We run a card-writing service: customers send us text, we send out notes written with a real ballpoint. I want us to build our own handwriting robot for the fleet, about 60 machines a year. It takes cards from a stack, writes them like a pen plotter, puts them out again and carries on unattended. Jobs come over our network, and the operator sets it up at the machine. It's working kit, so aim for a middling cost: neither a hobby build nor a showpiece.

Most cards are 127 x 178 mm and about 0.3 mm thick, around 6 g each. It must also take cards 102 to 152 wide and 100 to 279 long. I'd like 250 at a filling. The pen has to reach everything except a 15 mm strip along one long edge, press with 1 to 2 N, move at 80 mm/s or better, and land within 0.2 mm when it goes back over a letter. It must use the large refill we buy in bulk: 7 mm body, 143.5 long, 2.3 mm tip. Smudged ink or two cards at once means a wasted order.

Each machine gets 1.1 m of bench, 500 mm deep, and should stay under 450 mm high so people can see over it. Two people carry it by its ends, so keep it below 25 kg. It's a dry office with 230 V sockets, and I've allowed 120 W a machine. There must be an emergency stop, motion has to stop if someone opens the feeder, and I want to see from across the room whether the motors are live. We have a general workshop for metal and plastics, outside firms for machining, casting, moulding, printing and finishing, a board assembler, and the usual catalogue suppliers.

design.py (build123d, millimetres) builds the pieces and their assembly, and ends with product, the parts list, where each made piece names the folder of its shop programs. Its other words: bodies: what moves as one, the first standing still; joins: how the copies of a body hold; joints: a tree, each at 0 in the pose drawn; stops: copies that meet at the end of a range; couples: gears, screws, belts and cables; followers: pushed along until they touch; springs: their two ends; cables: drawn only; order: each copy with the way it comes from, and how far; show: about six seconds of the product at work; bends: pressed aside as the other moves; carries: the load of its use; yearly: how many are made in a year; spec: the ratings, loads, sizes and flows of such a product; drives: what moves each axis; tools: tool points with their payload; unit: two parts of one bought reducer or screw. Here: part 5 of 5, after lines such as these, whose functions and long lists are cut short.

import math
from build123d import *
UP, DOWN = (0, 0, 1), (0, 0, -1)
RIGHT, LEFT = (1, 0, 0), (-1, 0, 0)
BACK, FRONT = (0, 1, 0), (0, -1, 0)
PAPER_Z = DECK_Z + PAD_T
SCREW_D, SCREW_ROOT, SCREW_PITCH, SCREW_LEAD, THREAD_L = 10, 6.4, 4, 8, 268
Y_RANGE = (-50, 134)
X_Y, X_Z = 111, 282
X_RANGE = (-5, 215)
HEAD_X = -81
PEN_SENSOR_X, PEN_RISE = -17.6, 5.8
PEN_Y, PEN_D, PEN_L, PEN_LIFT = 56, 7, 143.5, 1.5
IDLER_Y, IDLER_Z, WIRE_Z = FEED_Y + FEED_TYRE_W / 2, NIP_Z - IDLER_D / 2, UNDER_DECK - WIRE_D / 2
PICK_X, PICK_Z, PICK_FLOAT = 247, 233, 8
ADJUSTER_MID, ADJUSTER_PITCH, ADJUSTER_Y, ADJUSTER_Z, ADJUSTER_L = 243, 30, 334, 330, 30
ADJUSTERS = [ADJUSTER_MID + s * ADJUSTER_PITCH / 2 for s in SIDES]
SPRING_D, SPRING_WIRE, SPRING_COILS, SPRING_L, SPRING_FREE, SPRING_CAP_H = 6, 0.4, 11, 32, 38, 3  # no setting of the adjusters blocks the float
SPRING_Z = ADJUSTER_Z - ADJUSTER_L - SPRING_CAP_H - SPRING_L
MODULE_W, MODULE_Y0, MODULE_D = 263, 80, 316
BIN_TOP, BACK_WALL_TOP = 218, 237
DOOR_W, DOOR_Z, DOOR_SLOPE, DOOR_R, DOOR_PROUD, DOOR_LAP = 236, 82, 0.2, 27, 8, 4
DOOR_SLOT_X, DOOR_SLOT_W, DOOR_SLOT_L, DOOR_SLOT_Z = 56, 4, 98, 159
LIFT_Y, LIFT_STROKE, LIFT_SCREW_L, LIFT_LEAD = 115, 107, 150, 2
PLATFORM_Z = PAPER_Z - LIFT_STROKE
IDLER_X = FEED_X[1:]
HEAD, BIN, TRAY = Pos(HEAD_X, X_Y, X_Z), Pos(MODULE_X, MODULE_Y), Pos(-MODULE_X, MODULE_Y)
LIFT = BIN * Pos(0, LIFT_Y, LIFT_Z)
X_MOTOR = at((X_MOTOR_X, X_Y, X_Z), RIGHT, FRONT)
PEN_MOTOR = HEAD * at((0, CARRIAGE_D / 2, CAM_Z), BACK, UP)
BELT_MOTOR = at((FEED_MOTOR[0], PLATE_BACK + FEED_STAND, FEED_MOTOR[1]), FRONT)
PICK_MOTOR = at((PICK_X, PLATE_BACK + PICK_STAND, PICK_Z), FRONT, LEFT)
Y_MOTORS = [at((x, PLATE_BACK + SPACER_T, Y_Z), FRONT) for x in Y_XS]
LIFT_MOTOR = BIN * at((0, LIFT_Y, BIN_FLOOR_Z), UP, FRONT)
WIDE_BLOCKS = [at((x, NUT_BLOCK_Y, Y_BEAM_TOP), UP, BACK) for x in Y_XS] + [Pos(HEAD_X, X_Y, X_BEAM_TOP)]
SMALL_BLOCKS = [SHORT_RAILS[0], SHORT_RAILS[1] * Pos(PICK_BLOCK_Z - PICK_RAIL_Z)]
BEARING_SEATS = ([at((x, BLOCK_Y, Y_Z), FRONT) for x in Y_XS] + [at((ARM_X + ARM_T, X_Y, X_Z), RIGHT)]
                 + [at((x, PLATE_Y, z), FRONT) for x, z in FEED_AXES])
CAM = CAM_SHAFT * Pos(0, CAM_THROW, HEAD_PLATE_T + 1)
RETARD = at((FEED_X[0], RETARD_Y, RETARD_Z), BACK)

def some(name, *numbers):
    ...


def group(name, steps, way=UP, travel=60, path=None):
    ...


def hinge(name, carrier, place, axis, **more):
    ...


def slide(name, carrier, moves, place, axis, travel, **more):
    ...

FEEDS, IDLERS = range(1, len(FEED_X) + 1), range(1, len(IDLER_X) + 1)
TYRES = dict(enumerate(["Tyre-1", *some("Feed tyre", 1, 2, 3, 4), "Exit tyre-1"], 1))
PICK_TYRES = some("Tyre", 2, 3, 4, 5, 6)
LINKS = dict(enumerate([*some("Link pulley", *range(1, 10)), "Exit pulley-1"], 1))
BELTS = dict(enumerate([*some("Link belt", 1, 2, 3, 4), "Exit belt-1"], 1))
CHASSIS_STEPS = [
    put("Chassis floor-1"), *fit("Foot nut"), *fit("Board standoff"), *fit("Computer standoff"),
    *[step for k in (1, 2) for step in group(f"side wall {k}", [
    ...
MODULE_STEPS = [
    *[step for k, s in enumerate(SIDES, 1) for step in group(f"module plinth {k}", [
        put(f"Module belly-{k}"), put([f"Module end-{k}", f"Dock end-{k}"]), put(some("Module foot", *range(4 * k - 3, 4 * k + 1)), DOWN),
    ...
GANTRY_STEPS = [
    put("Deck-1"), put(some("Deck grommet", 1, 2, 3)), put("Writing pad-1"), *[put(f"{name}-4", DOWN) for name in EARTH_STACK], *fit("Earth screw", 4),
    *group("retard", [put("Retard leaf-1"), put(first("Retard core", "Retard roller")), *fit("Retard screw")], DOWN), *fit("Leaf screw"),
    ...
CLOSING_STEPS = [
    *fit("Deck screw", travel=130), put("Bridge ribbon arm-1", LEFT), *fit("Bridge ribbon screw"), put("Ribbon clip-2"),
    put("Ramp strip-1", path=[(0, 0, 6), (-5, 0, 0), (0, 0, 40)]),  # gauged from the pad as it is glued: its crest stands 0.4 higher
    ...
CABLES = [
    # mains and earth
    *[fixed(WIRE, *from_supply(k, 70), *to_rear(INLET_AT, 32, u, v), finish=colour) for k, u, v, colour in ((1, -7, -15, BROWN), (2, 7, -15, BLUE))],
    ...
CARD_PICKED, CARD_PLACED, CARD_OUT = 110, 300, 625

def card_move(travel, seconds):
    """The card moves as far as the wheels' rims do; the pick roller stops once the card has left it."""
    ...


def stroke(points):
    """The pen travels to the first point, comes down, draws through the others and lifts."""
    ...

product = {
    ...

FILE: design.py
    "joints": [
        slide("y", "frame", "bridge", WIDE_BLOCKS[0], BACK, Y_RANGE),
        slide("x", "bridge", "head", WIDE_BLOCKS[2], RIGHT, X_RANGE),
        hinge("pen cam", "head", PEN_MOTOR, BACK, range=(-90, 90)),
        hinge("cam roller", "pen cam", CAM, BACK),
        slide("pen", "head", "pen", SMALL_BLOCKS[0], UP, (-PEN_LIFT, PEN_RISE)),
        hinge("left y screw", "frame", Y_MOTORS[0], BACK),
        hinge("right y screw", "frame", Y_MOTORS[1], BACK),
        hinge("x screw", "bridge", X_MOTOR, RIGHT),
        hinge("feed motor", "frame", BELT_MOTOR, BACK),
        *[hinge(f"feed {k}", "frame", BEARING_SEATS[k + 2], BACK) for k in FEEDS],
        *[hinge(f"idler {k}", "frame", Pos(x, IDLER_Y, IDLER_Z), BACK) for k, x in enumerate(IDLER_X, 1)],  # each also gives on its wire
        hinge("retard roller", "frame", RETARD, BACK),  # it also gives on its leaf
        slide("pick float", "frame", "pick carrier", SMALL_BLOCKS[1], UP, (0, PICK_FLOAT)),
        hinge("pick roller", "pick carrier", PICK_MOTOR, BACK),
        slide("lift", "frame", "platform", LIFT, UP, (0, LIFT_STROKE)),
        hinge("lift screw", "frame", LIFT_MOTOR, UP),
        slide("door", "frame", "door", BIN * Pos(0, -MODULE_D / 2, DOOR_SLOT_Z), UP, (0, BIN_TOP - DOOR_Z), loose=True),
        # The card only lies on the stack: the wheels' friction carries it over the ramp and the deck, and it drops into the tray
        slide("card", "platform", "card", BIN * Pos(0, 0, PLATFORM_Z), LEFT, (0, CARD_OUT), after={"lift": LIFT_STROKE}, lifts_off=True, comes_out=True),
    ],
    "stops": [
        {"joint": "y", "at": Y_RANGE[0], "between": ["Y rail block-1", "Y buffer-1"]},
        {"joint": "y", "at": Y_RANGE[1], "between": ["Y rail block-1", "Y buffer-2"]},
        {"joint": "x", "at": X_RANGE[0], "between": ["Head plate-1", "Buffer-1"]},
        {"joint": "x", "at": X_RANGE[1], "between": ["Head plate-1", "Buffer-2"]},
        {"joint": "pen", "at": -PEN_LIFT, "between": ["Pen insert-1", "Writing pad-1"]},
        {"joint": "pen", "at": PEN_RISE, "between": ["Short rail block-1", "Pen stop pin-1"]},
        {"joint": "pick float", "at": 0, "between": ["Pick carrier-1", "Stop pin-1"]},
        {"joint": "pick float", "at": PICK_FLOAT, "between": ["Pick carrier-1", "Adjuster bar-1"]},
        {"joint": "lift", "at": 0, "between": ["Lift carriage-1", "Lift bumper-1"]},
        {"joint": "lift", "at": LIFT_STROKE, "between": ["Lift carriage-1", "Lift bumper-2"]},
    ],
    "couples": [
        *[{"follows": screw, "drive": axis, "ratio": -360 / SCREW_LEAD, "between": [f"Lead screw-{k}", f"Lead nut-{k}"], "unit": True}
          for k, (screw, axis) in enumerate((("left y screw", "y"), ("right y screw", "y"), ("x screw", "x")), 1)],
        {"follows": "lift screw", "drive": "lift", "ratio": -360 / LIFT_LEAD, "between": ["Lift lead screw-1", "Lift nut-1"], "unit": True},
        {"follows": "feed motor", "drive": "feed 1", "between": ["Motor pulley-1", "Drive pulley-1"], "belt": "Drive belt-1"},
        *[{"follows": f"feed {k + 1}", "drive": f"feed {k}", "between": [LINKS[2 * k], LINKS[2 * k - 1]], "belt": BELTS[k]} for k in FEEDS[:-1]],
        *[{"follows": f"idler {k}", "drive": f"feed {k + 1}", "between": [f"Idler-{k}", TYRES[k + 1]], "friction": True} for k in IDLERS],
        {"follows": "retard roller", "drive": "feed 1", "between": ["Retard roller-1", TYRES[1]], "friction": True},
    ],
    "followers": [
        {"joint": "pen", "between": ["Follower shoe-1", "Cam bearing outer ring-1"], "toward": -1},
        {"joint": "pick float", "between": [PICK_TYRES[-1], "Platform-1"], "toward": -1},  # it rests on the top card
    ],
    "bends": [["Home switch lever-1", "Y rail block-1"], ["Home switch lever-2", "Y rail block-2"], ["Home switch lever-3", "Head cover-1"], ["Home switch lever-4", "Pick carrier-1"],
              *[["Card-1", hump] for hump in ("Stack wall-1", "Ramp strip-1", "Retard roller-1", *some("Idler", *IDLERS))]],
    "springs": [{"copy": f"Pick spring-{k}", "from": ["pick carrier", (x, ADJUSTER_Y, SPRING_Z)], "to": ["frame", (x, ADJUSTER_Y, SPRING_Z + SPRING_L)]}
                for k, x in enumerate(ADJUSTERS, 1)],
    # Rated at half the holding torque; the Tr10 screws pass half of the work, the Tr8 a quarter.
    "drives": [
        {"joint": "y", "by": ["Y stepper motor-1", "Y stepper shaft-1"], "rated": 80, "peak": 160, "speed": 100},  # the right motor runs in step and adds as much
        {"joint": "x", "by": ["Stepper motor-1", "Stepper shaft-1"], "rated": 50, "peak": 100, "speed": 100},
        {"joint": "pen cam", "by": ["Stepper motor-2", "Stepper shaft-2"], "rated": 0.13, "peak": 0.26, "speed": 1800},
        {"joint": "feed 1", "by": ["Stepper motor-3", "Stepper shaft-3"], "rated": 0.25, "peak": 0.5, "speed": 600},
        {"joint": "pick roller", "by": ["Stepper motor-4", "Stepper shaft-4"], "rated": 0.13, "peak": 0.26, "speed": 600},
        {"joint": "lift", "by": ["Lift motor-1", "Lift lead screw-1"], "rated": 150, "peak": 175, "speed": 20},  # sold for 200 N at 1.7 A, run at 1.5 A
    ],
    "tools": [{"on": "Pen insert-1", "at": (HEAD_X, X_Y + PEN_Y, PAPER_Z + PEN_LIFT), "payload_kg": 0.15}],
    "carries": [{"on": ["Platform-1"], "newtons": 30}, {"on": ["Tray plate-1"], "newtons": 30}],
    # 230 V, 1.2 A: switched inlet with a T3.15 A fuse, to both supplies. Inlet, supplies and deck each have an earth stud of their own on the rear wall,
    #   with a toothed and a spring washer; the deck is masked under its tag. Band and plinth are bonded by their screws, under whose heads the coat is masked.
    # 24 V, 8.8 A: power supply, through the stop button, to the board's MOTORS plug (5 A fuse) and its self-holding relay (16 A), whose coil is fed
    #   through the door switch (DOOR plug). Stop, an open door or a power cut drops it; the controller sees the rail fall, and only Start on the screen
    #   pulls it in again, after which the axes are homed. Behind it, seven DRV8825 drivers (1.5 A, 2.2 A peak) feed the plugs Y1, Y2, X, PEN, FEED,
    #   PICK and LIFT (3 A), each with a four-core lead (those of X and PEN are flat), and the LIGHT plug feeds the strip; the FAN plug (EH) lies before it.
    # 5 V, 5 A: logic supply to the computer (the display by its USB) and to the board's LOGIC plug (0.5 A fuse), for the controller and nine inputs:
    #   home switches Y1, Y2 and X; optical sensors ENTRY, EXIT, EDGE, STACK and LIFT; Hall sensor PEN. The switch over the pick carrier (LIMIT, the only XA plug)
    #   opens the lift driver's direction line, so that the lift can then only go down. There are no brakes or encoders.
    "cables": CABLES,
    "order": [*CHASSIS_STEPS, *MODULE_STEPS, *group("gantry", GANTRY_STEPS), *CLOSING_STEPS],
    "show": [
        {"light": True, "seconds": 0.2},
        {"move": {"lift": LIFT_STROKE}, "seconds": 1},
        card_move(CARD_PICKED, 0.5), card_move(CARD_PLACED, 0.8),
        *stroke([(30, 130), (30, 106), (38, 120), (46, 106), (58, 120), (54, 106), (70, 130), (68, 106), (84, 130), (82, 106), (96, 116)]),
        *stroke([(125, 40), (137, 62), (143, 40), (155, 54), (165, 40), (182, 46)]),
        card_move(CARD_OUT, 1),
        {"move": {"x": 0, "y": 0}, "seconds": 1},
    ],
    "spec": {"size": [977, None, 368], "grams": 20000, "volts": 230, "watts": 120},
}
